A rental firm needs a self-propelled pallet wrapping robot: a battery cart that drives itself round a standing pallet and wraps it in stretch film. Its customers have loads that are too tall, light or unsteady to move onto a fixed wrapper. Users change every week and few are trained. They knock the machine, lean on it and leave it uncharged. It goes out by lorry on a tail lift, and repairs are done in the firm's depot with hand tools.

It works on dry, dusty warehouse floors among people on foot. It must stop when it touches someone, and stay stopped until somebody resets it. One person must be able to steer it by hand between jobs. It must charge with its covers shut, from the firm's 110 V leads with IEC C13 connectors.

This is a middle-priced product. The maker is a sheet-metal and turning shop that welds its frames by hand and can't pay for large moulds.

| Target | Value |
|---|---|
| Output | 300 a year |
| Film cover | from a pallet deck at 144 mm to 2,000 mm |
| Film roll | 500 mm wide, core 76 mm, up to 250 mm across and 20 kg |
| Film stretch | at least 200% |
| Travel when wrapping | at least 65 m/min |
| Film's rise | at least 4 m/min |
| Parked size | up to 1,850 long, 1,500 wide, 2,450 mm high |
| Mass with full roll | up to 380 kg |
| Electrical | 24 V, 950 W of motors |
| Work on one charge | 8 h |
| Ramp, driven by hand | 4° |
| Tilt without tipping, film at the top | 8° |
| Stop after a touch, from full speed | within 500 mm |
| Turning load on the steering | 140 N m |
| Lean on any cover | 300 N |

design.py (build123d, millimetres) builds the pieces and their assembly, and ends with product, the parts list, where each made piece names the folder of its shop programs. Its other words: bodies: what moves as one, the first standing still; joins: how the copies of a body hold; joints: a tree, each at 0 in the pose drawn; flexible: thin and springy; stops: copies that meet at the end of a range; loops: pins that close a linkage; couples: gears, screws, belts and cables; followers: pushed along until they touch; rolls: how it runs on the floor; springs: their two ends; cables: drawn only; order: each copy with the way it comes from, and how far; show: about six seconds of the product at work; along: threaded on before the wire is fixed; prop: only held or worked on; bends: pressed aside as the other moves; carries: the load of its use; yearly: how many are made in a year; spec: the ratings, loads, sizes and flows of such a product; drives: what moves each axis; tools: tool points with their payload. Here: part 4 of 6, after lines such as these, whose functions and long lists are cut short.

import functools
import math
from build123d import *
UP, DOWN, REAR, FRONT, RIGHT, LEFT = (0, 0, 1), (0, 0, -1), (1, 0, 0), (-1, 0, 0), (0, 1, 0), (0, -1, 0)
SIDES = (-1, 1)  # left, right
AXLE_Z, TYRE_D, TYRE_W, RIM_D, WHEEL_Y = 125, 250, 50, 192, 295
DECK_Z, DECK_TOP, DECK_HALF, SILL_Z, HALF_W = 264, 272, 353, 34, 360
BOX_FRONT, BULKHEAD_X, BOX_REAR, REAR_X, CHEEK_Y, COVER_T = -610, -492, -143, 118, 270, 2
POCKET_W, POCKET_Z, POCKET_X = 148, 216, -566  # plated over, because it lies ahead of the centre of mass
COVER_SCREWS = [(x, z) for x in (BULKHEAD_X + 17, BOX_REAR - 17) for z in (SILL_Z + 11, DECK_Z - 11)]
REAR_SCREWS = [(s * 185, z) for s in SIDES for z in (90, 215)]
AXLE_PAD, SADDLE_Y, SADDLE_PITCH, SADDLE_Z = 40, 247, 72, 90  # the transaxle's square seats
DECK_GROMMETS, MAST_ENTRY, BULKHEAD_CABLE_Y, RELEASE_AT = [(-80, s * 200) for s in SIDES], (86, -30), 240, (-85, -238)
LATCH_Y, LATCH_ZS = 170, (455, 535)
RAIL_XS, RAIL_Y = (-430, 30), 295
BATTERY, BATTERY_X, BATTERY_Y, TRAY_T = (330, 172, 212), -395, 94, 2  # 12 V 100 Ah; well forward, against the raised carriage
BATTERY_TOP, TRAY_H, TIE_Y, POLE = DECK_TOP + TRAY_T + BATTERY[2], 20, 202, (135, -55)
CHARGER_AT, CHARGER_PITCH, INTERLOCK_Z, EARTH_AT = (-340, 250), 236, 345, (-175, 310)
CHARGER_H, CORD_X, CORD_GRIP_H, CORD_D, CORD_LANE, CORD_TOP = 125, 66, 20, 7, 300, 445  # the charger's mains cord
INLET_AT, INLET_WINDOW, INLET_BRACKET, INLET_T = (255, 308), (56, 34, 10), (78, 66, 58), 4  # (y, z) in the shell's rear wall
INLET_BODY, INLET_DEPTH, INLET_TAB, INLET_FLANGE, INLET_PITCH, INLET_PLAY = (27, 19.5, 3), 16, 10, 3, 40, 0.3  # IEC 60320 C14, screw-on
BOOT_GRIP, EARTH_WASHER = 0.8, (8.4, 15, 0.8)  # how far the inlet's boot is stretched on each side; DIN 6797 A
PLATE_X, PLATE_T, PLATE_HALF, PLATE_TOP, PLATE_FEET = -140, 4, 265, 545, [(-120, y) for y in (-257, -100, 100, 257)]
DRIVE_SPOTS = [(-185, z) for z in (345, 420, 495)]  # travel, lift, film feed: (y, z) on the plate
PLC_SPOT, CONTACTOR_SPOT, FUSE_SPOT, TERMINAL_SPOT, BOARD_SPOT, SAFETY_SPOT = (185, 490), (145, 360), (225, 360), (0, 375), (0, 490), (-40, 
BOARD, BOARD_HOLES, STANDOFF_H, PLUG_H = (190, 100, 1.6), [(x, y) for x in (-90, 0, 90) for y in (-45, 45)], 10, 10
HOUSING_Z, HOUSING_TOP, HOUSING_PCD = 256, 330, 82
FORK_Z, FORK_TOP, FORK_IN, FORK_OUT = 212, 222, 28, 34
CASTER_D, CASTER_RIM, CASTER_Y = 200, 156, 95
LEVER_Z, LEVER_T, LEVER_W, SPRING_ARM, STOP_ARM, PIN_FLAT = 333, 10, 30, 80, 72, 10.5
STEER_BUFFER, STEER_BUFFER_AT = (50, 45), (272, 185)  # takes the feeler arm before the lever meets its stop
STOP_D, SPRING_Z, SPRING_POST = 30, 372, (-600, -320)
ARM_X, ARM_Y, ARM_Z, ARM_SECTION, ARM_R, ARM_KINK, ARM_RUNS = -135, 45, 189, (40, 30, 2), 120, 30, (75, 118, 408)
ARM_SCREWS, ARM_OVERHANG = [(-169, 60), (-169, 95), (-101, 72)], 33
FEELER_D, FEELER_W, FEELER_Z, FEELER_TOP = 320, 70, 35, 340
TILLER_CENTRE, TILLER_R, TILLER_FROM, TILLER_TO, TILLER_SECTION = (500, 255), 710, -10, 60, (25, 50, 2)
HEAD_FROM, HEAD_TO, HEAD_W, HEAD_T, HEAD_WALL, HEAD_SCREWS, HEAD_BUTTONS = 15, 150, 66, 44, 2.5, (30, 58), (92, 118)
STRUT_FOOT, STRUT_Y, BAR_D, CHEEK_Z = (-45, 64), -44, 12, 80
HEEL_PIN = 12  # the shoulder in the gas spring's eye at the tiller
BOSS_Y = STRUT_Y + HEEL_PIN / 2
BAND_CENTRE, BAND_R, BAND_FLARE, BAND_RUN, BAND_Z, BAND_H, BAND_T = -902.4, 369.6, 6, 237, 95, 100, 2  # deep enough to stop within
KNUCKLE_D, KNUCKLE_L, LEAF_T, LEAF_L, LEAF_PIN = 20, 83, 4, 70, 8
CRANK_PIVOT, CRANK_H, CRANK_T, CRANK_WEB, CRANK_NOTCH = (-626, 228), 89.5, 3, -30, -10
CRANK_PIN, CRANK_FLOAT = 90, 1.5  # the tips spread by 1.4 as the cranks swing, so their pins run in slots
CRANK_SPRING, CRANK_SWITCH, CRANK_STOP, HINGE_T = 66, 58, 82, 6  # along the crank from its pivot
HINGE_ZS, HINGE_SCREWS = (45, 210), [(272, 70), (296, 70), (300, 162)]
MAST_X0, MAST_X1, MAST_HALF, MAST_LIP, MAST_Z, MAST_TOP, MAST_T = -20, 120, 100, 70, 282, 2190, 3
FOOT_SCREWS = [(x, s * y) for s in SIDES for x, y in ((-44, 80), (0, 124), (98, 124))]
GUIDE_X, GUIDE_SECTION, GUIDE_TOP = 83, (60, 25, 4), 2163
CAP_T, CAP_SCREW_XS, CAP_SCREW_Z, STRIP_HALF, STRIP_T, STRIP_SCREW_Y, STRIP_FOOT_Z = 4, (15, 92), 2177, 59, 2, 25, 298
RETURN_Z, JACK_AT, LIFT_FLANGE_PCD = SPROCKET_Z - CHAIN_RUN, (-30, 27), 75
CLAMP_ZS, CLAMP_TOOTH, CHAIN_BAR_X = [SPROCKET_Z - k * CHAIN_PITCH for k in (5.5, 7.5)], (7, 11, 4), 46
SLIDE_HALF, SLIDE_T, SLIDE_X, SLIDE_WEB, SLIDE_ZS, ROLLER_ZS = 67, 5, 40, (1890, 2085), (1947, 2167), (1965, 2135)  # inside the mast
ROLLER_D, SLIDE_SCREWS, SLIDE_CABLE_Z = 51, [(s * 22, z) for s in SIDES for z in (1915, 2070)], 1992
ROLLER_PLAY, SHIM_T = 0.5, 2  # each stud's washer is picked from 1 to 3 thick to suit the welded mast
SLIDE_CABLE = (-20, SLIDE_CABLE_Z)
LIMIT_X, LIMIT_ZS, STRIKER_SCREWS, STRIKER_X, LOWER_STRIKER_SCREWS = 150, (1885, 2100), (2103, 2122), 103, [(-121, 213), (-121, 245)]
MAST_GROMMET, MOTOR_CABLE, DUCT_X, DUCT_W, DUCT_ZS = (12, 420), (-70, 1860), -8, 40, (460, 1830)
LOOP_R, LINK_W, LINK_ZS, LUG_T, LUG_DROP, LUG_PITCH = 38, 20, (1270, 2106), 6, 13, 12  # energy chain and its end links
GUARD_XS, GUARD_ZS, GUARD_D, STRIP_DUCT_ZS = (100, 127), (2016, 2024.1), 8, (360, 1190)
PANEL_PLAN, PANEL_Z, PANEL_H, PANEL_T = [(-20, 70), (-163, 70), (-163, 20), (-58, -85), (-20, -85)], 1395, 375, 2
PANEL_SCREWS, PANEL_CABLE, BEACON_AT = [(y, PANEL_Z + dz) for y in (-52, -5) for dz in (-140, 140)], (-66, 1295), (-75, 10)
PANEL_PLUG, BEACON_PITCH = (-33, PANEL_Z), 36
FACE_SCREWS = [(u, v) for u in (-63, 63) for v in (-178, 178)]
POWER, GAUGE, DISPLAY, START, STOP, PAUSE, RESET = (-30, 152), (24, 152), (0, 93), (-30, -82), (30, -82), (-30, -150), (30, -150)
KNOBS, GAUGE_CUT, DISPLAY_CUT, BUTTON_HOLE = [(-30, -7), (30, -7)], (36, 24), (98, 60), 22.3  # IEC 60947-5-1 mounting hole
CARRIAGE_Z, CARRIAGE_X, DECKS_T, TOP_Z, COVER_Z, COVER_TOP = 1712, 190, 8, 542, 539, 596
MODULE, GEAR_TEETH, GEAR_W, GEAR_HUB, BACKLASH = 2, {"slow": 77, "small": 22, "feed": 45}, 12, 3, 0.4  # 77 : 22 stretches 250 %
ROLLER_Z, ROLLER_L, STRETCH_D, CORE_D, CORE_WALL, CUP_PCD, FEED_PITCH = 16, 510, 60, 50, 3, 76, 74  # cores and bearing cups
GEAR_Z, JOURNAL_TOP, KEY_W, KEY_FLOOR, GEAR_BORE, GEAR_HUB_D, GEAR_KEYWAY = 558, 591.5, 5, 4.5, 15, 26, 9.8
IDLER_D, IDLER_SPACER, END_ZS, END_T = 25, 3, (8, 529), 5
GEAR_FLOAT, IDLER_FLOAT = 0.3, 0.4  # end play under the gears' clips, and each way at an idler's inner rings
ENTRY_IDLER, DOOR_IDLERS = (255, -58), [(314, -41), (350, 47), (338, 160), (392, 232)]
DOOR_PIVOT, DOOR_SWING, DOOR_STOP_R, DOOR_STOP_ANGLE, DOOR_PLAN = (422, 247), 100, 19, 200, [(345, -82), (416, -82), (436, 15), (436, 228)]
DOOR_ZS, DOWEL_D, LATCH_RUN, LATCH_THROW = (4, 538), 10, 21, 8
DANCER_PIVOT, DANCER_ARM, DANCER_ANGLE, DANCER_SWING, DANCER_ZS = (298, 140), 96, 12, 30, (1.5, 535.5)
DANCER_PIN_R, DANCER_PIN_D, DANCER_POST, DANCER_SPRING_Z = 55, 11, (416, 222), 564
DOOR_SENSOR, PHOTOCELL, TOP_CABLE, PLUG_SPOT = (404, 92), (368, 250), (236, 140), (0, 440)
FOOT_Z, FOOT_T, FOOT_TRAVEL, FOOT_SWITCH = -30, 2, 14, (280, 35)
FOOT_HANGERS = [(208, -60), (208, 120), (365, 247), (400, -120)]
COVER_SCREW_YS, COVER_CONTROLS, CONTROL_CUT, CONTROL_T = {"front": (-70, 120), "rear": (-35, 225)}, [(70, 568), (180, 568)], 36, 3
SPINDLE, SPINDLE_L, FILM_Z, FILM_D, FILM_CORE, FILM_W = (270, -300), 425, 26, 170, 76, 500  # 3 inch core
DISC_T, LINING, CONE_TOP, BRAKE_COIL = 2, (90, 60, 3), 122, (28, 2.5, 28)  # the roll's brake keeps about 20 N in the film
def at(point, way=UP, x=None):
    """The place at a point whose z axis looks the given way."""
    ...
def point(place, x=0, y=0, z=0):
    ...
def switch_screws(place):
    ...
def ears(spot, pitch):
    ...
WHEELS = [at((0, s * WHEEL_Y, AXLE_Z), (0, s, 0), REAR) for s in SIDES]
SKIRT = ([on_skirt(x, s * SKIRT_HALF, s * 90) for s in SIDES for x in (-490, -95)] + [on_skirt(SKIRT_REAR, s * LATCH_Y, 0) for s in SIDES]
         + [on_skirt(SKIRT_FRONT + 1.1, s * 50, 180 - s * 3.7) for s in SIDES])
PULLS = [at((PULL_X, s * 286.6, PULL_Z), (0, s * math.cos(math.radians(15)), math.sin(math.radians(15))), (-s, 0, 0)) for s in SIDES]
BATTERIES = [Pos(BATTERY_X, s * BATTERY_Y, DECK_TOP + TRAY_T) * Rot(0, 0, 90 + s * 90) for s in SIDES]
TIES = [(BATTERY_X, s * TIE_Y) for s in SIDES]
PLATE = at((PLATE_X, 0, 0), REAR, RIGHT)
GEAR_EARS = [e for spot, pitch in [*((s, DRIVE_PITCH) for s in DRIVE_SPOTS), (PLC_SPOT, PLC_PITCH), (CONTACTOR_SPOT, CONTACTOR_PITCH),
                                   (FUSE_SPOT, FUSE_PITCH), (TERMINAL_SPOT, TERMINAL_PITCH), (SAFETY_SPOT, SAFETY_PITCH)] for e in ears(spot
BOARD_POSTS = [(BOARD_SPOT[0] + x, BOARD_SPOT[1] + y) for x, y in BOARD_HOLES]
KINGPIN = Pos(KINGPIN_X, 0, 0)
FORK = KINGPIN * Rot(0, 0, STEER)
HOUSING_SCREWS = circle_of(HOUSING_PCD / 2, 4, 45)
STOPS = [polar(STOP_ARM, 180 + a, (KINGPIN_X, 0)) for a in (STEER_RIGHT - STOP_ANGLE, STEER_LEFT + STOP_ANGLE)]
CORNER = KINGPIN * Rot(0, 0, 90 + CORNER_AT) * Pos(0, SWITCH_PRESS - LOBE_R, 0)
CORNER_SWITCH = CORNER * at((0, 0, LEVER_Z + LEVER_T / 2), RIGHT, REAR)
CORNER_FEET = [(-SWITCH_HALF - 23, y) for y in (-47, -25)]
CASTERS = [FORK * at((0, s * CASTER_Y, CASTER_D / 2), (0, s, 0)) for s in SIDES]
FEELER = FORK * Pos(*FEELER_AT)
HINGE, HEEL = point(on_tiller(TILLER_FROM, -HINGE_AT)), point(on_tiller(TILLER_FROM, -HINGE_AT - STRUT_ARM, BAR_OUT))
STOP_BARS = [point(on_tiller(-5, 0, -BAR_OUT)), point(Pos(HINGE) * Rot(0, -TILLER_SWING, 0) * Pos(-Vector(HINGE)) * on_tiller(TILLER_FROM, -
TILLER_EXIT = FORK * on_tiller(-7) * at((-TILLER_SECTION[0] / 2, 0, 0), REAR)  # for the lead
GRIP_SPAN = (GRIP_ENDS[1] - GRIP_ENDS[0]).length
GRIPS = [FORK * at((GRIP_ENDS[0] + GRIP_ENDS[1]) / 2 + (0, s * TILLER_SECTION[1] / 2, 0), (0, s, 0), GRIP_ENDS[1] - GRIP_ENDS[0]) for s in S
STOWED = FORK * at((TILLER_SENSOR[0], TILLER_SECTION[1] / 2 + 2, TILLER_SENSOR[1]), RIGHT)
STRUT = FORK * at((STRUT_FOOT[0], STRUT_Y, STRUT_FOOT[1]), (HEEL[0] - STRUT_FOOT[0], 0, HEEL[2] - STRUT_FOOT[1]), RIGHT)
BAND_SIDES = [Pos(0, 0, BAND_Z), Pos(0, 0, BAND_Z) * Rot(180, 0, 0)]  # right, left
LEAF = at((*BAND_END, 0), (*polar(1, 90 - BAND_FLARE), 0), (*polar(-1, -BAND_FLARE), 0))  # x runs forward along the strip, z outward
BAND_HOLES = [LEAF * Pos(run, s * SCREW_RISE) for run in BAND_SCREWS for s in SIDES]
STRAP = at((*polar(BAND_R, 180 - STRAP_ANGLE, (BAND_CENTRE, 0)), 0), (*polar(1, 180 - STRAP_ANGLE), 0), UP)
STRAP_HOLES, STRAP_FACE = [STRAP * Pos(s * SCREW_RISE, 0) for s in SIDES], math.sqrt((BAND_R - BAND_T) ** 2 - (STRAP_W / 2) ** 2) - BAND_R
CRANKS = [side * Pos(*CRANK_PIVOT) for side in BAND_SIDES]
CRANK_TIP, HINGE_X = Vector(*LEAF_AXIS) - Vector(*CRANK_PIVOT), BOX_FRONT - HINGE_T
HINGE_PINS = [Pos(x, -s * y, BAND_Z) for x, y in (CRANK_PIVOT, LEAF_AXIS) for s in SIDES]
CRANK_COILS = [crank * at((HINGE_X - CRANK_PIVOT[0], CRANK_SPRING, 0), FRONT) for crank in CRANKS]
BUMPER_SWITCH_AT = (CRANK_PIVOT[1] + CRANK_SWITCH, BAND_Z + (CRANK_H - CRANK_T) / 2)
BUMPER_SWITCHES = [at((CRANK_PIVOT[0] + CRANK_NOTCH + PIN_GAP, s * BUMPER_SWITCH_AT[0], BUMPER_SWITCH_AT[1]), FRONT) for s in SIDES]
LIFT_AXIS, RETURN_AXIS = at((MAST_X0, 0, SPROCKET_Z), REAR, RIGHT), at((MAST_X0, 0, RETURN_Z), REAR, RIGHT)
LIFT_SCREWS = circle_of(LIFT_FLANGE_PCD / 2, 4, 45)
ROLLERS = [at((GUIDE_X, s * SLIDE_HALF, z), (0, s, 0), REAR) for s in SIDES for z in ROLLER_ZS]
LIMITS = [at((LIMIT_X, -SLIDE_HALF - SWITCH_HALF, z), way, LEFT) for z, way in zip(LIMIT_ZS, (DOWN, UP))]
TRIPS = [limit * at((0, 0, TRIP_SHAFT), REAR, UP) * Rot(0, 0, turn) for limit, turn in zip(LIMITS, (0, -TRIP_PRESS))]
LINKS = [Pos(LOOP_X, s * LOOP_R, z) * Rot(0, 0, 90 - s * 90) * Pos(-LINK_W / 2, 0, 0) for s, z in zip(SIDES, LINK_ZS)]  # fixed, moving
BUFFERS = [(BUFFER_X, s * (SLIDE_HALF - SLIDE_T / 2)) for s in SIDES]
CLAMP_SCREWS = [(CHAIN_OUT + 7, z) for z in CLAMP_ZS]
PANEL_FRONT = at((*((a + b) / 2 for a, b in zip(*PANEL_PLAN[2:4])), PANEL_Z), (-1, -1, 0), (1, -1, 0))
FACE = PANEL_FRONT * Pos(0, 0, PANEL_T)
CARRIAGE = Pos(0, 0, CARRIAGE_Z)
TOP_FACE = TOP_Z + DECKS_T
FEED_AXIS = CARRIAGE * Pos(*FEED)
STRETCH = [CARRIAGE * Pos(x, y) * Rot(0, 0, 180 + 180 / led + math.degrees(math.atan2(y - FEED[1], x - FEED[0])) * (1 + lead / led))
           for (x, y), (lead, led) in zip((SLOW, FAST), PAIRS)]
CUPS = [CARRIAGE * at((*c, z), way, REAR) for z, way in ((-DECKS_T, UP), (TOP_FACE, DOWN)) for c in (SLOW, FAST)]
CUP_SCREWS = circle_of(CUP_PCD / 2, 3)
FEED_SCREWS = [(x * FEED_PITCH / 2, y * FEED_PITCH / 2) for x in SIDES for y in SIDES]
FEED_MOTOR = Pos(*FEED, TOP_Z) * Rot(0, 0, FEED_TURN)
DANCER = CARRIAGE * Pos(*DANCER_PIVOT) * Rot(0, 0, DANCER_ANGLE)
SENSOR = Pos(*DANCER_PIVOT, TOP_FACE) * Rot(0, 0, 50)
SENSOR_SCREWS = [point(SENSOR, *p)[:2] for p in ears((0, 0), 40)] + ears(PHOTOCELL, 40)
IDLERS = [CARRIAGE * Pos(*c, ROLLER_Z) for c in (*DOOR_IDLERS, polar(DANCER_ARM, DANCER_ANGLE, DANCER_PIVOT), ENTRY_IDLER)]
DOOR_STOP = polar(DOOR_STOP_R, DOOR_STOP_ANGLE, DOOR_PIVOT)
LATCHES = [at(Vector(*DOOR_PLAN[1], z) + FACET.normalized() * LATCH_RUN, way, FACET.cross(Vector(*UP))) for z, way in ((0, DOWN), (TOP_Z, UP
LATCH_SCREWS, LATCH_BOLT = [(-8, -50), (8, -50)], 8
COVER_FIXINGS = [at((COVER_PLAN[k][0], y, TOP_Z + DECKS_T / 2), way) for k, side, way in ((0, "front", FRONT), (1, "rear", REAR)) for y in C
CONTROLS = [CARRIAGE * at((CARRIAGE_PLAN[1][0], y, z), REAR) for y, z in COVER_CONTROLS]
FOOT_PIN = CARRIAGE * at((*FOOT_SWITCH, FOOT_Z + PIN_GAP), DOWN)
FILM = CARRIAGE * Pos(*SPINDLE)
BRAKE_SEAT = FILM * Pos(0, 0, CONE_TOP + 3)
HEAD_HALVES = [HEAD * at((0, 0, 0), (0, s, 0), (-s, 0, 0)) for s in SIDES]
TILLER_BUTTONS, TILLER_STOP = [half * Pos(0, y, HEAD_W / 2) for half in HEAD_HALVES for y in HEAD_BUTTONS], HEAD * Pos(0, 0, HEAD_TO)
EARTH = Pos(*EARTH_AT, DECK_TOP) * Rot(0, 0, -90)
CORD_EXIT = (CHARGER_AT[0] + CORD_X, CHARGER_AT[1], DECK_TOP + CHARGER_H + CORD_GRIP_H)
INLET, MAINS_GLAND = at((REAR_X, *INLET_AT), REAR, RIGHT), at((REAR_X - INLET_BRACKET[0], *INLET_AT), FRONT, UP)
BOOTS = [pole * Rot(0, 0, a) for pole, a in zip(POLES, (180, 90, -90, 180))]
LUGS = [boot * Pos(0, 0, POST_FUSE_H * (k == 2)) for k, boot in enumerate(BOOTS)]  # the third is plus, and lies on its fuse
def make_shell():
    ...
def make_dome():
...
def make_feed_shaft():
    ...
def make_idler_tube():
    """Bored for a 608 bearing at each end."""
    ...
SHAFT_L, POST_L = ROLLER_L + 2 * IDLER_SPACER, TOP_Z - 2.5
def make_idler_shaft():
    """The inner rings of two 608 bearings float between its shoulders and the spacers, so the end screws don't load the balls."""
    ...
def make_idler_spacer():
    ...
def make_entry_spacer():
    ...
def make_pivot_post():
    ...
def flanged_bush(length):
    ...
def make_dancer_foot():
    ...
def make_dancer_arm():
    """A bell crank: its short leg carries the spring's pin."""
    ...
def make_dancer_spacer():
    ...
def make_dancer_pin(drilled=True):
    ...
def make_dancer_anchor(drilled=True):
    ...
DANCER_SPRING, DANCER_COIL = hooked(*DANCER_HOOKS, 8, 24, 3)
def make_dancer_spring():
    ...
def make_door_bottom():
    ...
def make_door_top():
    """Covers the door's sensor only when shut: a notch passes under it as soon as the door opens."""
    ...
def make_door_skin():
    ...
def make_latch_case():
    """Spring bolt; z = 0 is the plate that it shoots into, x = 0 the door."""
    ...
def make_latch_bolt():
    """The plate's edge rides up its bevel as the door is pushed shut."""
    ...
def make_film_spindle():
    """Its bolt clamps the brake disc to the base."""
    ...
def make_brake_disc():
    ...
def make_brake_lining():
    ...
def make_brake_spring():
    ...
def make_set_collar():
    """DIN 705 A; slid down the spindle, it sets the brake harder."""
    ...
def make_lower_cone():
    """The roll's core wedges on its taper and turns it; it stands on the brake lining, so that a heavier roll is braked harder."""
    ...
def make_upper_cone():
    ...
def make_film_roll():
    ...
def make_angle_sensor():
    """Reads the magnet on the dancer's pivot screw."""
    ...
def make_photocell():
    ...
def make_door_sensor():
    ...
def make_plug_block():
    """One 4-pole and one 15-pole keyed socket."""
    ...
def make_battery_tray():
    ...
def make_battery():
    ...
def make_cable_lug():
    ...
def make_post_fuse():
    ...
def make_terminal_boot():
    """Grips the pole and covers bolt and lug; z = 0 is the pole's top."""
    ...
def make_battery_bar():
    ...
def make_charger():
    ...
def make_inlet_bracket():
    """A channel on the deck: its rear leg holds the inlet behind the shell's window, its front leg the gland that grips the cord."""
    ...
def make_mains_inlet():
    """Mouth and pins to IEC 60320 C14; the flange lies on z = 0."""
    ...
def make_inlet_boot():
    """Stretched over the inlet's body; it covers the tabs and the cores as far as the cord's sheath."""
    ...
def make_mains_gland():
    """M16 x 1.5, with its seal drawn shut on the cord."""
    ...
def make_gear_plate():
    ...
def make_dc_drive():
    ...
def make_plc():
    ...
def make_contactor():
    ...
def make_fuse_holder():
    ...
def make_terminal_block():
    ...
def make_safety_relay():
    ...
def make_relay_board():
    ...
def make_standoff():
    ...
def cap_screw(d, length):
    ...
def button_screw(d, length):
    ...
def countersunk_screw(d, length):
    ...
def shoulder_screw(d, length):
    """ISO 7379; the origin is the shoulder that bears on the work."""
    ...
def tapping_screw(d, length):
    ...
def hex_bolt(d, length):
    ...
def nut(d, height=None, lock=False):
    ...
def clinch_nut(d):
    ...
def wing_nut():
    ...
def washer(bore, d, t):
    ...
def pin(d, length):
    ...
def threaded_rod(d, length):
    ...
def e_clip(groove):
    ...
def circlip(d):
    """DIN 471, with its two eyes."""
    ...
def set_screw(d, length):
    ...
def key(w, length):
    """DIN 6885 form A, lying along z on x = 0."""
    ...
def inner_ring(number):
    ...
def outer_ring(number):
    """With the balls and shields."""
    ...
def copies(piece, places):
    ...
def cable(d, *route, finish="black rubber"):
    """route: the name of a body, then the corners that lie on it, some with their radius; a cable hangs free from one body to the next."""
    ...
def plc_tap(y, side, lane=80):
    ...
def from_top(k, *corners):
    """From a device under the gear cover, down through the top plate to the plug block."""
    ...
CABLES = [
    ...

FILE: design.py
    from_top(3, point(CARRIAGE.inverse() * CONTROLS[0], z=-26), (396, COVER_CONTROLS[0][0] + 3, 566), (396, 160, 566), (330, 172, COVER_TOP - 14)),
    from_top(4, point(CARRIAGE.inverse() * CONTROLS[1], z=-16), (395, COVER_CONTROLS[1][0], COVER_CONTROLS[1][1]), (350, 180, COVER_TOP - 14)),
    # the charger's interlock contact, two cores, round the gear plate's right edge
    cable(4, "frame", (CHARGER_AT[0] + 105, CHARGER_AT[1], INTERLOCK_Z), *[(x, y, INTERLOCK_Z) for x, y in ((-200, CHARGER_AT[1]), (-170, PLATE_HALF + 8), (PLATE_X + 30, PLATE_HALF + 8))],
          (PLATE_X + 30, PLATE_HALF + 8, 425), (PLATE_X + 76, PLC_SPOT[0] + 5, 425), *plc_tap(5, -1, 76)[::-1], finish="grey plastic"),
    # the charger's mains cord, under the dome rail and outside the 24 V loom, through gland and boot to the inlet's tabs
    cable(CORD_D, "frame", CORD_EXIT, (*CORD_EXIT[:2], CORD_TOP), (-220, CORD_LANE, CORD_TOP), *[(x, CORD_LANE, INLET_AT[1]) for x in (-80, -40)],
          point(MAINS_GLAND, z=40), point(INLET, z=-INLET_DEPTH - INLET_TAB)),
]


if __name__ == "__main__":
    assembly = Compound(children=[
        # chassis
        Location() * make_deck(),  # Deck-1
        Location() * make_left_cheek(),  # Left cheek-1
        Location() * make_right_cheek(),  # Right cheek-1
        Location() * make_bulkhead(),  # Bulkhead-1
        *copies(make_box_wall(), [Pos(0, 0, (SILL_Z + DECK_Z) / 2) * Rot(a, 0, 0) for a in (180, 0)]),  # Box wall
        Pos(POCKET_X, 0, 0) * make_fork_pocket(),  # Fork pocket-1
        *copies(make_pocket_plate(), [Pos(POCKET_X, s * (HALF_W - 5), 0) for s in SIDES]),  # Pocket plate
        Location() * make_left_bumper_box(),  # Left bumper box-1
        Location() * make_right_bumper_box(),  # Right bumper box-1
        *copies(make_axle_seat(), [Pos(0, s * SADDLE_Y, AXLE_Z + AXLE_PAD / 2) for s in SIDES]),  # Axle seat
        *copies(make_shell_tab(), SKIRT),  # Shell tab
        *copies(make_dome_rail(), [Pos(0, s * RAIL_Y, 0) for s in SIDES]),  # Dome rail
        Pos(BATTERY_X, 0, DECK_TOP) * make_battery_tray(),  # Battery tray-1
        Pos(REAR_X, INLET_AT[0], DECK_TOP) * make_inlet_bracket(),  # Inlet bracket-1
        Pos(*SPRING_POST, DECK_TOP) * make_spring_post(),  # Spring post-1
        *copies(make_steering_stop(), [Pos(*p, DECK_TOP) for p in STOPS]),  # Steering stop
        *copies(make_side_cover(), [Pos(0, y, 0) for y in (-HALF_W, HALF_W - COVER_T)]),  # Side cover
        *copies(button_screw(6, 10), [at((x, s * HALF_W, z), (0, s, 0)) for s in SIDES for x, z in COVER_SCREWS]),  # Button screw M6x10
        *copies(clinch_nut(6), [at((x, s * (HALF_W - COVER_T - 4), z), (0, -s, 0)) for s in SIDES for x, z in COVER_SCREWS]),  # Clinch nut M6
        Pos(REAR_X, 0, 0) * make_rear_cover(),  # Rear cover-1
        *copies(button_screw(5, 8), [at((REAR_X + 3, *p), REAR) for p in REAR_SCREWS]),  # Button screw M5x8
        *copies(grommet(32, 8), [Pos(*p, DECK_Z) for p in (*DECK_GROMMETS, MAST_ENTRY)]),  # Deck grommet
        *copies(grommet(17, 4), [at((BULKHEAD_X, s * BULKHEAD_CABLE_Y, BUMPER_SWITCH_AT[1]), REAR) for s in SIDES]),  # Bulkhead grommet
        # drive
        Pos(0, 0, AXLE_Z) * make_transaxle(),  # Transaxle-1
        *copies(make_half_shaft(), WHEELS),  # Half shaft
        *copies(make_saddle(), [Pos(0, s * SADDLE_Y, 0) for s in SIDES]),  # Saddle
        *copies(cap_screw(10, 70), [at((*p, SADDLE_Z), DOWN) for s in SIDES for p in ears((0, s * SADDLE_Y), SADDLE_PITCH)]),  # Cap screw M10x70
        *copies(key(6, 36), [w * Pos(6.5, 0, 23) for w in WHEELS]),  # Key 6x36
        *copies(make_wheel_centre(), WHEELS),  # Wheel centre
        *copies(tyre(TYRE_D, RIM_D, TYRE_W, 7), WHEELS),  # Drive tyre
        *copies(washer(8.4, 28, 4), [w * Pos(0, 0, 46) for w in WHEELS]),  # End washer M8
        *copies(button_screw(8, 20), [w * Pos(0, 0, 50) for w in WHEELS]),  # Button screw M8x20
        # steering
        KINGPIN * make_steering_housing(),  # Steering housing-1
        *copies(cap_screw(8, 20), [KINGPIN * Pos(*p, DECK_TOP + 10) for p in HOUSING_SCREWS]),  # Cap screw M8x20
        *copies(inner_ring(6205), [KINGPIN * Pos(0, 0, z) for z in (HOUSING_Z, HOUSING_TOP - 15)]),  # Inner ring 6205
        *copies(outer_ring(6205), [KINGPIN * Pos(0, 0, z) for z in (HOUSING_Z, HOUSING_TOP - 15)]),  # Outer ring 6205
        FORK * make_kingpin(),  # Kingpin-1
        FORK * make_fork_top(),  # Fork top-1
        *copies(make_fork_cheek(), [FORK * Pos(0, y, 0) for y in (-FORK_OUT, FORK_IN)]),  # Fork cheek
        *copies(make_stop_bar(), [FORK * at(p, RIGHT) for p in STOP_BARS]),  # Stop bar
        FORK * at((0, 0, CASTER_D / 2), RIGHT) * make_front_axle(),  # Front axle-1
        KINGPIN * Pos(0, 0, HOUSING_Z + 15) * make_kingpin_sleeve(),  # Kingpin sleeve-1
        KINGPIN * Pos(0, 0, HOUSING_TOP) * make_kingpin_collar(),  # Kingpin collar-1
        FORK * Pos(0, 0, LEVER_Z) * make_steering_lever(),  # Steering lever-1
        KINGPIN * Pos(0, 0, LEVER_Z + LEVER_T) * washer(21, 37, 3),  # Washer M20-1
        FORK * Pos(0, 0, LEVER_Z + LEVER_T + 3) * nut(20, 10),  # Thin nut M20-1
        FORK * Pos(SPRING_ARM, 0, LEVER_Z + LEVER_T) * make_spring_pin(),  # Spring pin-1
        FORK * at((SPRING_ARM, 0, LEVER_Z), DOWN) * nut(10, lock=True),  # Lock nut M10-1
        STEER_SPRING * make_steering_spring(),  # Steering spring-1
        CORNER * make_corner_bracket(),  # Corner bracket-1
        *copies(button_screw(6, 12), [CORNER * Pos(*p, DECK_TOP + 4) for p in CORNER_FEET]),  # Button screw M6x12
        CORNER_SWITCH * make_limit_switch(),  # Limit switch-1
        CORNER_SWITCH * make_switch_plunger(),  # Switch plunger-1
        *copies(cap_screw(4, 30), switch_screws(CORNER_SWITCH)),  # Cap screw M4x30
        *copies(make_front_wheel_centre(), CASTERS),  # Front wheel centre
        *copies(tyre(CASTER_D, CASTER_RIM, TYRE_W, 7), CASTERS),  # Front tyre
        *copies(inner_ring(6204), [c * Pos(0, 0, z) for c in CASTERS for z in (4, 30)]),  # Inner ring 6204
        *copies(outer_ring(6204), [c * Pos(0, 0, z) for c in CASTERS for z in (4, 30)]),  # Outer ring 6204
        *copies(make_wheel_spacer(), [c * Pos(0, 0, 18) for c in CASTERS]),  # Wheel spacer
        *copies(washer(8.4, 28, 4), [c * Pos(0, 0, 44) for c in CASTERS]),  # End washer M8
        *copies(button_screw(8, 20), [c * Pos(0, 0, 48) for c in CASTERS]),  # Button screw M8x20
        # feeler
        ARM * make_feeler_arm(),  # Feeler arm-1
        FORK * make_arm_flange(),  # Arm flange-1
        FEELER * make_feeler_clamp(),  # Feeler clamp-1
        *copies(cap_screw(8, 16), [FORK * at((*p, CLAMP_Z), DOWN) for p in ARM_SCREWS]),  # Cap screw M8x16
        FEELER * at((0, ARM_OVERHANG, ARM_Z), RIGHT, FRONT) * make_tube_plug(),  # Tube plug-1
        FEELER * make_feeler_spindle(),  # Feeler spindle-1
        FEELER * at((0, -26, CLAMP_Z + 17), LEFT) * hex_bolt(8, 16),  # Bolt M8x16-1
        FEELER * at((0, -18, CLAMP_Z + 17), LEFT) * nut(8),  # Nut M8-1
        FEELER * Pos(0, 0, FEELER_Z) * make_feeler_centre(),  # Feeler centre-1
        FEELER * Pos(0, 0, FEELER_Z) * tyre(FEELER_D, FEELER_D - 60, FEELER_W, 18),  # Feeler tyre-1
        *copies(inner_ring(6202), [FEELER * Pos(0, 0, FEELER_Z + z) for z in (6, 54)]),  # Inner ring 6202
        *copies(outer_ring(6202), [FEELER * Pos(0, 0, FEELER_Z + z) for z in (6, 54)]),  # Outer ring 6202
        FEELER * Pos(0, 0, FEELER_Z + 17) * make_feeler_spacer(),  # Feeler spacer-1
        FEELER * at((0, 0, FEELER_Z + 6), DOWN) * washer(6.4, 18, 1.6),  # End washer M6-1
        FEELER * at((0, 0, FEELER_Z + 4.4), DOWN) * button_screw(6, 12),  # Button screw M6x12-3
        # tiller
        TILLER * make_tiller_tube(),  # Tiller tube-1
        FORK * at(HINGE, RIGHT) * Pos(0, 0, 0.3 - FORK_IN) * make_hinge_bush(),  # Hinge bush-1
        FORK * at(HEEL, RIGHT) * Pos(0, 0, BOSS_Y) * make_strut_boss(),  # Strut boss-1
        *copies(make_grip(), [g * Pos(-GRIP_SPAN / 2, 0, 0) for g in GRIPS]),  # Grip
        TILLER_EXIT * grommet(14, 2),  # Tiller grommet-1
        *copies(make_tiller_head(), HEAD_HALVES),  # Tiller head
        *copies(tapping_screw(4.2, 16), [half * Pos(0, y, HEAD_W / 2) for half in HEAD_HALVES for y in HEAD_SCREWS]),  # Tapping screw 4.2x16
        *copies(button_body(16), TILLER_BUTTONS),  # Tiller button
        *copies(button_cap(16), TILLER_BUTTONS),  # Small green cap
        TILLER_STOP * button_body(16),  # Tiller stop-1
        TILLER_STOP * make_small_mushroom(),  # Small red cap-1
        *copies(button_nut(16), [b * at((0, 0, -HEAD_WALL), DOWN) for b in (*TILLER_BUTTONS, TILLER_STOP * Pos(0, 0, -0.2))]),  # Small button nut
        STOWED * make_door_sensor(),  # Tiller sensor-1
        STOWED * Pos(0, 0, FORK_OUT - TILLER_SECTION[1] / 2 - 2) * nut(8, 4),  # Thin nut M8-1
        FORK * at(HINGE, LEFT) * Pos(0, 0, FORK_OUT) * hex_bolt(10, 80),  # Hinge bolt-1
        FORK * at(HINGE, RIGHT) * Pos(0, 0, FORK_OUT) * nut(10, lock=True),  # Lock nut M10-2
        STRUT * make_strut_case(),  # Strut case-1
        STRUT * make_strut_rod(),  # Strut rod-1
        FORK * at((STRUT_FOOT[0], -FORK_OUT, STRUT_FOOT[1]), LEFT) * shoulder_screw(8, 16),  # Shoulder screw 8x16-1
        FORK * at((HEEL[0], BOSS_Y, HEEL[2]), LEFT) * shoulder_screw(8, HEEL_PIN),  # Shoulder screw 8x12-1
        # bumper
        BAND_SIDES[0] * make_bumper_strip(),  # Bumper strip-1
        BAND_SIDES[0] * make_bumper_rubber(),  # Bumper rubber-1
        *copies(make_bumper_bracket(), [s * LEAF for s in BAND_SIDES]),  # Bumper bracket
        *copies(make_bumper_strap(), [s * STRAP for s in BAND_SIDES]),  # Bumper strap
        *copies(button_screw(6, 16), [s * h for group in (BAND_HOLES, STRAP_HOLES) for s in BAND_SIDES for h in group]),  # Button screw M6x16
        *copies(nut(6, lock=True), [s * h * at((0, 0, -BAND_T - LEAF_T), DOWN) for s in BAND_SIDES for h in BAND_HOLES]),  # Lock nut M6
        *copies(nut(6, lock=True), [s * h * at((0, 0, STRAP_FACE - LEAF_T), DOWN) for s in BAND_SIDES for h in STRAP_HOLES]),  # Lock nut M6
        *copies(make_hinge_plate(), [Pos(BOX_FRONT - HINGE_T / 2, 0, 0) * Rot(0, 0, a) for a in (0, 180)]),  # Hinge plate
        *copies(button_screw(6, 16), [at((HINGE_X, -s * y, z), FRONT) for s in SIDES for y, z in HINGE_SCREWS]),  # Button screw M6x16
        *copies(clinch_nut(6), [at((BOX_FRONT + 3, -s * y, z), REAR) for s in SIDES for y, z in HINGE_SCREWS]),  # Clinch nut M6
        *copies(make_knuckle(), [p * Pos(0, 0, -KNUCKLE_L / 2) for p in HINGE_PINS]),  # Knuckle
        *copies(make_bumper_crank(), CRANKS),  # Bumper crank
        *copies(shoulder_screw(8, CRANK_PIN), [p * Pos(0, 0, -CRANK_PIN / 2) for p in HINGE_PINS]),  # Shoulder screw 8x90
        *copies(nut(6, lock=True), [p * at((0, 0, -CRANK_PIN / 2), DOWN) for p in HINGE_PINS]),  # Lock nut M6
        *copies(make_bumper_spring(), CRANK_COILS),  # Bumper spring
        *copies(shoulder_screw(8, BUMPER_COIL[2] + CRANK_T), CRANK_COILS),  # Shoulder screw 8x40
        *copies(make_guard_switch(), BUMPER_SWITCHES),  # Guard switch
        *copies(make_guard_pin(), BUMPER_SWITCHES),  # Guard pin
        *copies(button_nut(12), [at((HINGE_X, *point(s)[1:]), FRONT) for s in BUMPER_SWITCHES]),  # Switch nut
        at((HINGE_X, *STEER_BUFFER_AT), FRONT) * make_steering_buffer(),  # Steering buffer-1
        # mast
        Location() * make_mast(),  # Mast-1
        Location() * make_mast_foot(),  # Mast foot-1
        *copies(make_guide(), [Pos(GUIDE_X, s * (MAST_HALF - MAST_T), MAST_Z) * Rot(0, 0, 90 + s * 90) for s in SIDES]),  # Guide
        Location() * make_strip_lug(),  # Strip lug-1
        *copies(cap_screw(10, 35), [Pos(*p, MAST_Z) for p in FOOT_SCREWS]),  # Cap screw M10x35
        *copies(nut(10, lock=True), [at((*p, DECK_Z), DOWN) for p in FOOT_SCREWS]),  # Lock nut M10
        *copies(clinch_nut(6), [at((MAST_X0 + MAST_T, *p), REAR) for p in PANEL_SCREWS]),  # Clinch nut M6
        *copies(clinch_nut(4), [at((MAST_X0 + MAST_T, *p), REAR) for p in ears(PANEL_PLUG, 64)]),  # Clinch nut M4
        Location() * make_mast_cap(),  # Mast cap-1
        *copies(button_screw(4, 8), [at((x, s * MAST_HALF, CAP_SCREW_Z), (0, s, 0)) for s in SIDES for x in CAP_SCREW_XS]),  # Button screw M4x8
        Location() * make_rear_strip(),  # Rear strip-1
        *copies(button_screw(4, 8), [at((MAST_X1, s * STRIP_SCREW_Y, z), REAR) for s in SIDES for z in (STRIP_FOOT_Z, CAP_SCREW_Z)]),  # Button screw M4x8
        Location() * make_mast_duct(),  # Mast duct-1
        Location() * make_strip_duct(),  # Strip duct-1
        *copies(make_end_link(), LINKS),  # End link
        *copies(make_link_lug(), [link * Pos(0, 0, -LUG_DROP) * Rot(a, 0, 0) for link, a in zip(LINKS, (180, 0))]),  # Link lug
        *copies(button_screw(4, 8), [link * at((3, 0, s * LUG_PITCH / 2 - LUG_DROP), REAR) for link in LINKS for s in SIDES]),  # Button screw M4x8
        *copies(make_buffer(), [at((*p, z), way) for z, way in ((MAST_Z, UP), (MAST_TOP - CAP_T, DOWN)) for p in BUFFERS]),  # Buffer
        at((MAST_GROMMET[0], -MAST_HALF, MAST_GROMMET[1]), RIGHT) * grommet(32, 3),  # Mast grommet-1
        *copies(grommet(17, 3), [at((MAST_X0, *p), REAR) for p in (MOTOR_CABLE, PANEL_CABLE)]),  # Small grommet
        Location() * make_upper_striker(),  # Upper striker-1
        *copies(washer(3.2, 7, 0.5), [at((STRIKER_X, -MAST_HALF - 3, z), LEFT) for z in STRIKER_SCREWS]),  # Washer M3
        *copies(button_screw(3, 10), [at((STRIKER_X, -MAST_HALF - 3.5, z), LEFT) for z in STRIKER_SCREWS]),  # Button screw M3x10
        Location() * make_lower_striker(),  # Lower striker-1
        *copies(button_screw(5, 16), [at((REAR_X + 6, *p), REAR) for p in LOWER_STRIKER_SCREWS]),  # Button screw M5x16
        *copies(nut(5, lock=True), [at((REAR_X, *p), FRONT) for p in LOWER_STRIKER_SCREWS]),  # Lock nut M5

        # lift
        LIFT_AXIS * make_lift_gearmotor(),  # Lift gearmotor-1
        LIFT_AXIS * make_lift_shaft(),  # Lift shaft-1
        *copies(button_screw(6, 10), [LIFT_AXIS * Pos(*p, MAST_T) for p in LIFT_SCREWS]),  # Button screw M6x10
        LIFT_AXIS * Pos(5.5, 0, 19) * key(6, 22),  # Key 6x22-1
        LIFT_AXIS * make_drive_sprocket(),  # Drive sprocket-1
        LIFT_AXIS * Pos(0, 0, CHAIN_PLANE + 3.6) * washer(6.4, 25, 1.5),  # Sprocket washer-1
        LIFT_AXIS * Pos(0, 0, CHAIN_PLANE + 5.1) * button_screw(6, 12),  # Button screw M6x12-4
        RETURN_AXIS * make_return_stud(),  # Return stud-1
        RETURN_AXIS * Rot(0, 0, 180) * make_return_sprocket(),  # Return sprocket-1
        RETURN_AXIS * Pos(0, 0, CHAIN_PLANE - 5.5) * inner_ring(6202),  # Inner ring 6202-3
        RETURN_AXIS * Pos(0, 0, CHAIN_PLANE - 5.5) * outer_ring(6202),  # Outer ring 6202-3
        RETURN_AXIS * Pos(0, 0, CHAIN_PLANE + 5.5) * circlip(15),  # Circlip 15-1
        Location() * make_tension_block(),  # Tension block-1
        RETURN_AXIS * at((0, 0, -20), DOWN) * nut(12),  # Nut M12-1
        Pos(*JACK_AT, RETURN_Z + 12.5) * cap_screw(8, 80),  # Cap screw M8x80-1
        LIFT_AXIS * Pos(0, 0, CHAIN_PLANE) * make_chain(),  # Chain-1
        *copies(make_slide_cheek(), [Pos(0, y, 0) for y in (0, 2 * SLIDE_HALF - SLIDE_T)]),  # Slide cheek
        Location() * make_slide_web(),  # Slide web-1
        *copies(make_cable_guard(), [at((GUARD_XS[0], SLIDE_HALF - SLIDE_T / 2, z), REAR) for z in GUARD_ZS]),  # Cable guard
        Location() * make_chain_bar(),  # Chain bar-1
        Location() * make_chain_keeper(),  # Chain keeper-1
        Location() * make_chain_clamp(),  # Chain clamp-1
        *copies(cap_screw(6, 20), [at((CHAIN_BAR_X + 8, *p), REAR) for p in CLAMP_SCREWS]),  # Cap screw M6x20
        *copies(make_roller_stud(), ROLLERS),  # Roller stud
        *copies(washer(10.5, 20, SHIM_T), ROLLERS),  # Washer M10
        *copies(nut(10, lock=True), [r * at((0, 0, -SLIDE_T), DOWN) for r in ROLLERS]),  # Lock nut M10
        *copies(make_slide_roller(), ROLLERS),  # Slide roller
        *copies(inner_ring(6201), [r * Pos(0, 0, 8) for r in ROLLERS]),  # Inner ring 6201
        *copies(outer_ring(6201), [r * Pos(0, 0, 8) for r in ROLLERS]),  # Outer ring 6201
        *copies(circlip(12), [r * Pos(0, 0, 18) for r in ROLLERS]),  # Circlip 12
        at((LIMIT_X, -SLIDE_HALF, SLIDE_CABLE_Z), RIGHT) * grommet(17, 5),  # Cheek grommet-1
        *copies(make_lever_switch(), LIMITS),  # Lever switch
        *copies(make_switch_lever(), TRIPS),  # Switch lever
        *copies(cap_screw(4, 30), [p for s in LIMITS for p in switch_screws(s)]),  # Cap screw M4x30
        # carriage
        CARRIAGE * make_carriage_base(),  # Carriage base-1
        CARRIAGE * make_carriage_wall(),  # Carriage wall-1
        CARRIAGE * make_carriage_top(),  # Carriage top-1
        *copies(cap_screw(8, 20), [at((CARRIAGE_X + 3, *p), REAR) for p in SLIDE_SCREWS]),  # Cap screw M8x20
        *copies(nut(8, lock=True), [at((CARRIAGE_X - SLIDE_T, *p), FRONT) for p in SLIDE_SCREWS]),  # Lock nut M8
        at((CARRIAGE_X + 3, *SLIDE_CABLE), FRONT) * grommet(32, 8),  # Deck grommet-4
        CARRIAGE * at((*TOP_CABLE, TOP_FACE), DOWN) * grommet(17, 8),  # Top grommet-1
        CARRIAGE * make_control_plate(),  # Control plate-1
        CARRIAGE * make_foot_plate(),  # Foot plate-1
        *copies(shoulder_screw(8, -FOOT_Z), [CARRIAGE * Pos(*p, FOOT_Z) for p in FOOT_HANGERS]),  # Shoulder screw 8x30
        *copies(nut(6, lock=True), [CARRIAGE * at((*p, FOOT_Z - FOOT_T), DOWN) for p in FOOT_HANGERS]),  # Lock nut M6
        FOOT_PIN * make_guard_switch(),  # Guard switch-3
        FOOT_PIN * make_guard_pin(),  # Guard pin-3
        CARRIAGE * at((*FOOT_SWITCH, -DECKS_T), DOWN) * button_nut(12),  # Switch nut-3
        CARRIAGE * Pos(*DOOR_STOP, -DECKS_T) * pin(DOWEL_D, 22),  # Dowel-1
        *copies(flanged_bush(8), [CARRIAGE * at((*p, z), way) for z, way in ((0, DOWN), (TOP_Z, UP)) for p in (DOOR_PIVOT, DANCER_PIVOT)]),  # Pivot bush
        CARRIAGE * at((CARRIAGE_X + 3, *PLUG_SPOT), REAR, RIGHT) * make_plug_block(),  # Plug block-1
        *copies(button_screw(4, 12), [CARRIAGE * at((CARRIAGE_X, *p), FRONT) for p in ears(PLUG_SPOT, 64)]),  # Button screw M4x12
        *copies(nut(4, lock=True), [CARRIAGE * at((CARRIAGE_X + 6, *p), REAR) for p in ears(PLUG_SPOT, 64)]),  # Lock nut M4
        CARRIAGE * FEED_MOTOR * make_feed_gearmotor(),  # Feed gearmotor-1
        FEED_AXIS * make_feed_shaft(),  # Feed shaft-1
        *copies(button_screw(6, 20), [CARRIAGE * FEED_MOTOR * Pos(*p, DECKS_T) for p in FEED_SCREWS]),  # Button screw M6x20
        *copies(make_roller_core(), [s * Pos(0, 0, ROLLER_Z) for s in STRETCH]),  # Roller core
        *copies(make_roller_sleeve(), [s * Pos(0, 0, ROLLER_Z) for s in STRETCH]),  # Roller sleeve
        *copies(make_lower_journal(), STRETCH),  # Lower journal
        *copies(make_upper_journal(), STRETCH),  # Upper journal
        *copies(make_bearing_cup(), CUPS),  # Bearing cup
        *copies(button_screw(5, 12), [c * at((*p, -5), DOWN) for c in CUPS for p in CUP_SCREWS]),  # Button screw M5x12
        *copies(inner_ring(6202), CUPS),  # Inner ring 6202
        *copies(outer_ring(6202), CUPS),  # Outer ring 6202
        *copies(make_gear_spacer(), [s * Pos(0, 0, TOP_FACE) for s in STRETCH]),  # Gear spacer
        STRETCH[0] * Pos(KEY_FLOOR, 0, KEYWAY[0] + 6) * key(5, 12),  # Key 5x12-1
        STRETCH[1] * Pos(KEY_FLOOR, 0, KEYWAY[1] - 6) * key(5, 12),  # Key 5x12-2
        FEED_AXIS * Pos(KEY_FLOOR, 0, sum(KEYWAY) / 2) * key(5, 25),  # Key 5x25-1
        STRETCH[0] * Pos(0, 0, GEAR_Z) * make_slow_gear(),  # Slow gear-1
        FEED_AXIS * Pos(0, 0, GEAR_Z) * make_small_gear(),  # Small gear-1
        *copies(make_feed_gear(), [s * Pos(0, 0, GEAR_Z + GEAR_W + GEAR_HUB) for s in (STRETCH[1], FEED_AXIS)]),  # Feed gear
        STRETCH[0] * Pos(0, 0, GEAR_Z + GEAR_W + GEAR_HUB) * make_top_spacer(),  # Top spacer-1
        STRETCH[1] * Pos(0, 0, GEAR_Z) * make_top_spacer(),  # Top spacer-2
        *copies(e_clip(12), [s * Pos(0, 0, CLIP_Z) for s in (*STRETCH, FEED_AXIS)]),  # Clip 12
        # door, dancer and idlers
        *copies(make_pivot_post(), [CARRIAGE * Pos(*p, 1) for p in (DOOR_PIVOT, DANCER_PIVOT)]),  # Pivot post
        *copies(shoulder_screw(10, 10), [CARRIAGE * at((*p, z), way) for z, way in ((1, DOWN), (1 + POST_L, UP)) for p in (DOOR_PIVOT, DANCER_PIVOT)]),  # Shoulder screw 10x10
        CARRIAGE * Pos(0, 0, END_ZS[0]) * make_door_bottom(),  # Door bottom-1
        CARRIAGE * Pos(0, 0, END_ZS[1]) * make_door_top(),  # Door top-1
        CARRIAGE * make_door_skin(),  # Door skin-1
        *copies(make_latch_case(), [CARRIAGE * p for p in LATCHES]),  # Latch case
        *copies(make_latch_bolt(), [CARRIAGE * p for p in LATCHES]),  # Latch bolt
        *copies(button_screw(4, 8), [CARRIAGE * p * at((4, *q), REAR) for p in LATCHES for q in LATCH_SCREWS]),  # Button screw M4x8
        *copies(clinch_nut(4), [CARRIAGE * p * at((-2, *q), FRONT) for p in LATCHES for q in LATCH_SCREWS]),  # Clinch nut M4
        DANCER * Pos(0, 0, DANCER_ZS[0]) * make_dancer_foot(),  # Dancer foot-1
        DANCER * Pos(0, 0, DANCER_ZS[1]) * make_dancer_arm(),  # Dancer arm-1
        DANCER * Pos(0, DANCER_PIN_R, DANCER_ZS[1] + END_T) * make_dancer_pin(),  # Dancer pin-1
        DANCER * at((0, DANCER_PIN_R, DANCER_ZS[1]), DOWN) * nut(8, lock=True),  # Lock nut M8-5
        CARRIAGE * Pos(*DANCER_POST, TOP_FACE) * make_dancer_anchor(),  # Dancer anchor-1
        DANCER_SPRING * make_dancer_spring(),  # Dancer spring-1
        DANCER * Pos(0, 0, POST_L + 18) * pin(6, 3),  # Magnet-1
        *copies(make_idler_tube(), IDLERS),  # Idler tube
        *copies(make_idler_shaft(), [i * Pos(0, 0, -IDLER_SPACER) for i in IDLERS]),  # Idler shaft
        *copies(inner_ring(608), [i * Pos(0, 0, z) for i in IDLERS for z in (0, ROLLER_L - 7)]),  # Inner ring 608
        *copies(outer_ring(608), [i * Pos(0, 0, z) for i in IDLERS for z in (0, ROLLER_L - 7)]),  # Outer ring 608
        *copies(make_idler_spacer(), [i * Pos(0, 0, z) for i in IDLERS for z in (-IDLER_SPACER, ROLLER_L + IDLER_FLOAT)]),  # Idler spacer
        *copies(countersunk_screw(5, 16), [i * at((0, 0, z - ROLLER_Z), way) for i in IDLERS[:4] for z, way in ((END_ZS[0], DOWN), (END_ZS[1] + END_T, UP))]),  # Countersunk screw M5x16
        *copies(make_dancer_spacer(), [DANCER * Pos(DANCER_ARM, 0, z) for z in (DANCER_ZS[0] + END_T, END_ZS[1])]),  # Dancer spacer
        *copies(countersunk_screw(5, 20), [DANCER * at((DANCER_ARM, 0, z), way) for z, way in ((DANCER_ZS[0], DOWN), (DANCER_ZS[1] + END_T, UP))]),  # Countersunk screw M5x20
        *copies(make_entry_spacer(), [CARRIAGE * at((*ENTRY_IDLER, z), way) for z, way in ((0, UP), (TOP_Z, DOWN))]),  # Entry spacer
        *copies(countersunk_screw(5, 30), [CARRIAGE * at((*ENTRY_IDLER, z), way) for z, way in ((-DECKS_T, DOWN), (TOP_FACE, UP))]),  # Countersunk screw M5x30
        # sensors and cover of the carriage
        CARRIAGE * SENSOR * make_angle_sensor(),  # Angle sensor-1
        CARRIAGE * Pos(*PHOTOCELL, TOP_FACE) * make_photocell(),  # Photocell-1
        *copies(button_screw(4, 8), [CARRIAGE * Pos(*p, TOP_FACE + 3) for p in SENSOR_SCREWS]),  # Button screw M4x8
        CARRIAGE * Pos(*DOOR_SENSOR, END_ZS[1] + END_T + 2) * make_door_sensor(),  # Door sensor-1
        CARRIAGE * Pos(*DOOR_SENSOR, TOP_FACE) * nut(8, 4),  # Thin nut M8-2
        CARRIAGE * at((0, 0, COVER_TOP), DOWN, REAR) * make_gear_cover(),  # Gear cover-1
        *copies(button_screw(4, 8), [CARRIAGE * p for p in COVER_FIXINGS]),  # Button screw M4x8
        CONTROLS[0] * button_body(22),  # Button body-1
        CONTROLS[0] * button_cap(22),  # Yellow cap-1
        CONTROLS[0] * at((0, 0, -CONTROL_T), DOWN) * button_nut(22),  # Button nut-1
        CONTROLS[1] * Pos(0, 0, -CONTROL_T) * make_potentiometer(),  # Potentiometer-1
        CONTROLS[1] * nut(10, 5),  # Thin nut M10-1
        CONTROLS[1] * Pos(0, 0, -PANEL_T) * make_knob(),  # Knob-1
        # film
        FILM * make_film_spindle(),  # Film spindle-1
        FILM * at((0, 0, -DECKS_T), DOWN) * hex_bolt(10, 25),  # Bolt M10x25-1
        FILM * make_brake_disc(),  # Brake disc-1
        FILM * Pos(0, 0, DISC_T) * make_brake_lining(),  # Brake lining-1
        FILM * make_lower_cone(),  # Lower cone-1
        FILM * Pos(0, 0, CONE_TOP) * washer(21, 37, 3),  # Washer M20-2
        BRAKE_SEAT * make_brake_spring(),  # Brake spring-1
        BRAKE_SEAT * Pos(0, 0, BRAKE_COIL[2]) * make_set_collar(),  # Set collar-1
        BRAKE_SEAT * at((0, -18, BRAKE_COIL[2] + 7), LEFT) * set_screw(6, 8),  # Set screw M6x8-1
        FILM * Pos(0, 0, SPINDLE_L) * make_upper_cone(),  # Upper cone-1
        FILM * Pos(0, 0, SPINDLE_L) * shoulder_screw(8, 16),  # Shoulder screw 8x16-2
        FILM * Pos(0, 0, FILM_Z) * make_film_roll(),  # Film roll-1
        # panel
        Location() * make_panel_wrap(),  # Panel wrap-1
        Location() * make_panel_back(),  # Panel back-1
        *copies(button_screw(6, 10), [at((MAST_X0 - PANEL_T, *p), FRONT) for p in PANEL_SCREWS]),  # Button screw M6x10
        at((MAST_X0 - PANEL_T, *PANEL_PLUG), FRONT, LEFT) * make_plug_block(),  # Plug block-2
        *copies(button_screw(4, 12), [at((MAST_X0 - PANEL_T - 3, *p), FRONT) for p in ears(PANEL_PLUG, 64)]),  # Button screw M4x12
        FACE * make_panel_face(),  # Panel face-1
        *copies(button_screw(4, 8), [FACE * Pos(*p) for p in FACE_SCREWS]),  # Button screw M4x8
        *copies(clinch_nut(4), [PANEL_FRONT * at((*p, -PANEL_T), DOWN) for p in FACE_SCREWS]),  # Clinch nut M4
        FACE * Pos(*POWER) * button_body(22),  # Power button-1
        *copies(button_body(22), [FACE * Pos(*p) for p in (START, PAUSE, RESET)]),  # Button body
        FACE * Pos(*POWER) * button_cap(22),  # Power cap-1
        FACE * Pos(*START) * button_cap(22),  # Green cap-1
        FACE * Pos(*PAUSE) * button_cap(22),  # Yellow cap-2
        FACE * Pos(*RESET) * button_cap(22),  # Blue cap-1
        FACE * Pos(*STOP) * make_stop_plate(),  # Stop plate-1
        FACE * Pos(*STOP, 1) * button_body(22),  # Stop body-1
        FACE * Pos(*STOP, 1) * make_stop_mushroom(),  # Stop mushroom-1
        *copies(button_nut(22), [FACE * at((*p, -PANEL_T), DOWN) for p in (POWER, START, PAUSE, RESET, STOP)]),  # Button nut
        *copies(make_potentiometer(), [FACE * Pos(*p, -PANEL_T) for p in KNOBS]),  # Potentiometer
        *copies(nut(10, 5), [FACE * Pos(*p) for p in KNOBS]),  # Thin nut M10
        *copies(make_knob(), [FACE * Pos(*p, -PANEL_T) for p in KNOBS]),  # Knob
        FACE * Pos(*GAUGE) * make_gauge(),  # Gauge-1
        *copies(button_screw(3, 10), [FACE * Pos(*p, 3) for p in ears(GAUGE, 46)]),  # Button screw M3x10
        *copies(nut(3, lock=True), [FACE * at((*p, -PANEL_T), DOWN) for p in ears(GAUGE, 46)]),  # Lock nut M3
        FACE * Pos(*DISPLAY) * make_display(),  # Display-1
        FACE * Pos(*DISPLAY) * make_display_glass(),  # Display glass-1
        Pos(*BEACON_AT, PANEL_Z + PANEL_H / 2) * make_beacon_base(),  # Beacon base-1
        Pos(*BEACON_AT, PANEL_Z + PANEL_H / 2) * make_beacon_lens(),  # Beacon lens-1
        *copies(clinch_nut(4), [at((*p, PANEL_Z + PANEL_H / 2 - PANEL_T), DOWN) for p in ears(BEACON_AT, BEACON_PITCH)]),  # Clinch nut M4
        *copies(button_screw(4, 20), [Pos(*p, PANEL_Z + PANEL_H / 2 + 13) for p in ears(BEACON_AT, BEACON_PITCH)]),  # Button screw M4x20
        # batteries and control gear
        *copies(make_battery(), BATTERIES),  # Battery
        Pos(BATTERY_X, 0, BATTERY_TOP) * make_battery_bar(),  # Battery bar-1
        *copies(threaded_rod(8, 260), [Pos(*p, DECK_Z + 258) for p in TIES]),  # Tie rod
        *copies(nut(8), [Pos(*p, DECK_TOP) for p in TIES]),  # Nut M8
        *copies(wing_nut(), [Pos(*p, BATTERY_TOP + 3) * Rot(0, 0, 90) for p in TIES]),  # Wing nut
        *copies(make_cable_lug(), [*LUGS, EARTH]),  # Cable lug
        *copies(hex_bolt(8, 12), [p * Pos(0, 0, 2) for p in (*LUGS[:2], LUGS[3], EARTH * Pos(0, 0, EARTH_WASHER[2]))]),  # Bolt M8x12
        EARTH * Pos(0, 0, 2) * washer(*EARTH_WASHER),  # Earth lock washer-1
        BOOTS[2] * make_post_fuse(),  # Post fuse-1
        LUGS[2] * Pos(0, 0, 2) * hex_bolt(8, 25),  # Post bolt-1
        *copies(make_terminal_boot(), BOOTS),  # Terminal boot
        Pos(*CHARGER_AT, DECK_TOP) * make_charger(),  # Charger-1
        *copies(cap_screw(5, 10), [Pos(*p, DECK_TOP + 3) for p in ears(CHARGER_AT, CHARGER_PITCH)]),  # Cap screw M5x10
        INLET * make_mains_inlet(),  # Mains inlet-1
        *copies(button_screw(3, 10), [INLET * Pos(*p, INLET_FLANGE) for p in ears((0, 0), INLET_PITCH)]),  # Button screw M3x10
        INLET * make_inlet_boot(),  # Inlet boot-1
        MAINS_GLAND * make_mains_gland(),  # Mains gland-1
        Location() * make_gear_plate(),  # Gear plate-1
        *copies(button_screw(6, 12), [Pos(*p, DECK_TOP + PLATE_T) for p in PLATE_FEET]),  # Button screw M6x12
        PLATE * Pos(*DRIVE_SPOTS[0]) * make_dc_drive(),  # Travel drive-1
        *copies(make_dc_drive(), [PLATE * Pos(*p) for p in DRIVE_SPOTS[1:]]),  # Motor drive
        PLATE * Pos(*PLC_SPOT) * make_plc(),  # PLC-1
        PLATE * Pos(*CONTACTOR_SPOT) * make_contactor(),  # Contactor-1
        PLATE * Pos(*FUSE_SPOT) * make_fuse_holder(),  # Fuse holder-1
        PLATE * Pos(*TERMINAL_SPOT) * make_terminal_block(),  # Terminal block-1
        PLATE * Pos(*SAFETY_SPOT) * make_safety_relay(),  # Safety relay-1
        *copies(button_screw(4, 8), [PLATE * Pos(*p, 3) for p in GEAR_EARS]),  # Button screw M4x8
        *copies(make_standoff(), [PLATE * Pos(*p) for p in BOARD_POSTS]),  # Standoff
        PLATE * Pos(*BOARD_SPOT, STANDOFF_H) * make_relay_board(),  # Relay board-1
        *copies(button_screw(3, 6), [PLATE * Pos(*p, STANDOFF_H + BOARD[2]) for p in BOARD_POSTS]),  # Button screw M3x6
        # hood
        Location() * make_shell(),  # Shell-1
        *copies(washer(5.3, 12, 1.5), SKIRT),  # Sealing washer
        *copies(button_screw(5, 10), [p * Pos(0, 0, 1.3) for p in SKIRT]),  # Button screw M5x10
        Location() * make_dome(),  # Dome-1
        *copies(make_dome_pull(), PULLS),  # Dome pull
        *copies(make_hood_latch(), [Pos(0, s * LATCH_Y, 0) for s in SIDES]),  # Hood latch
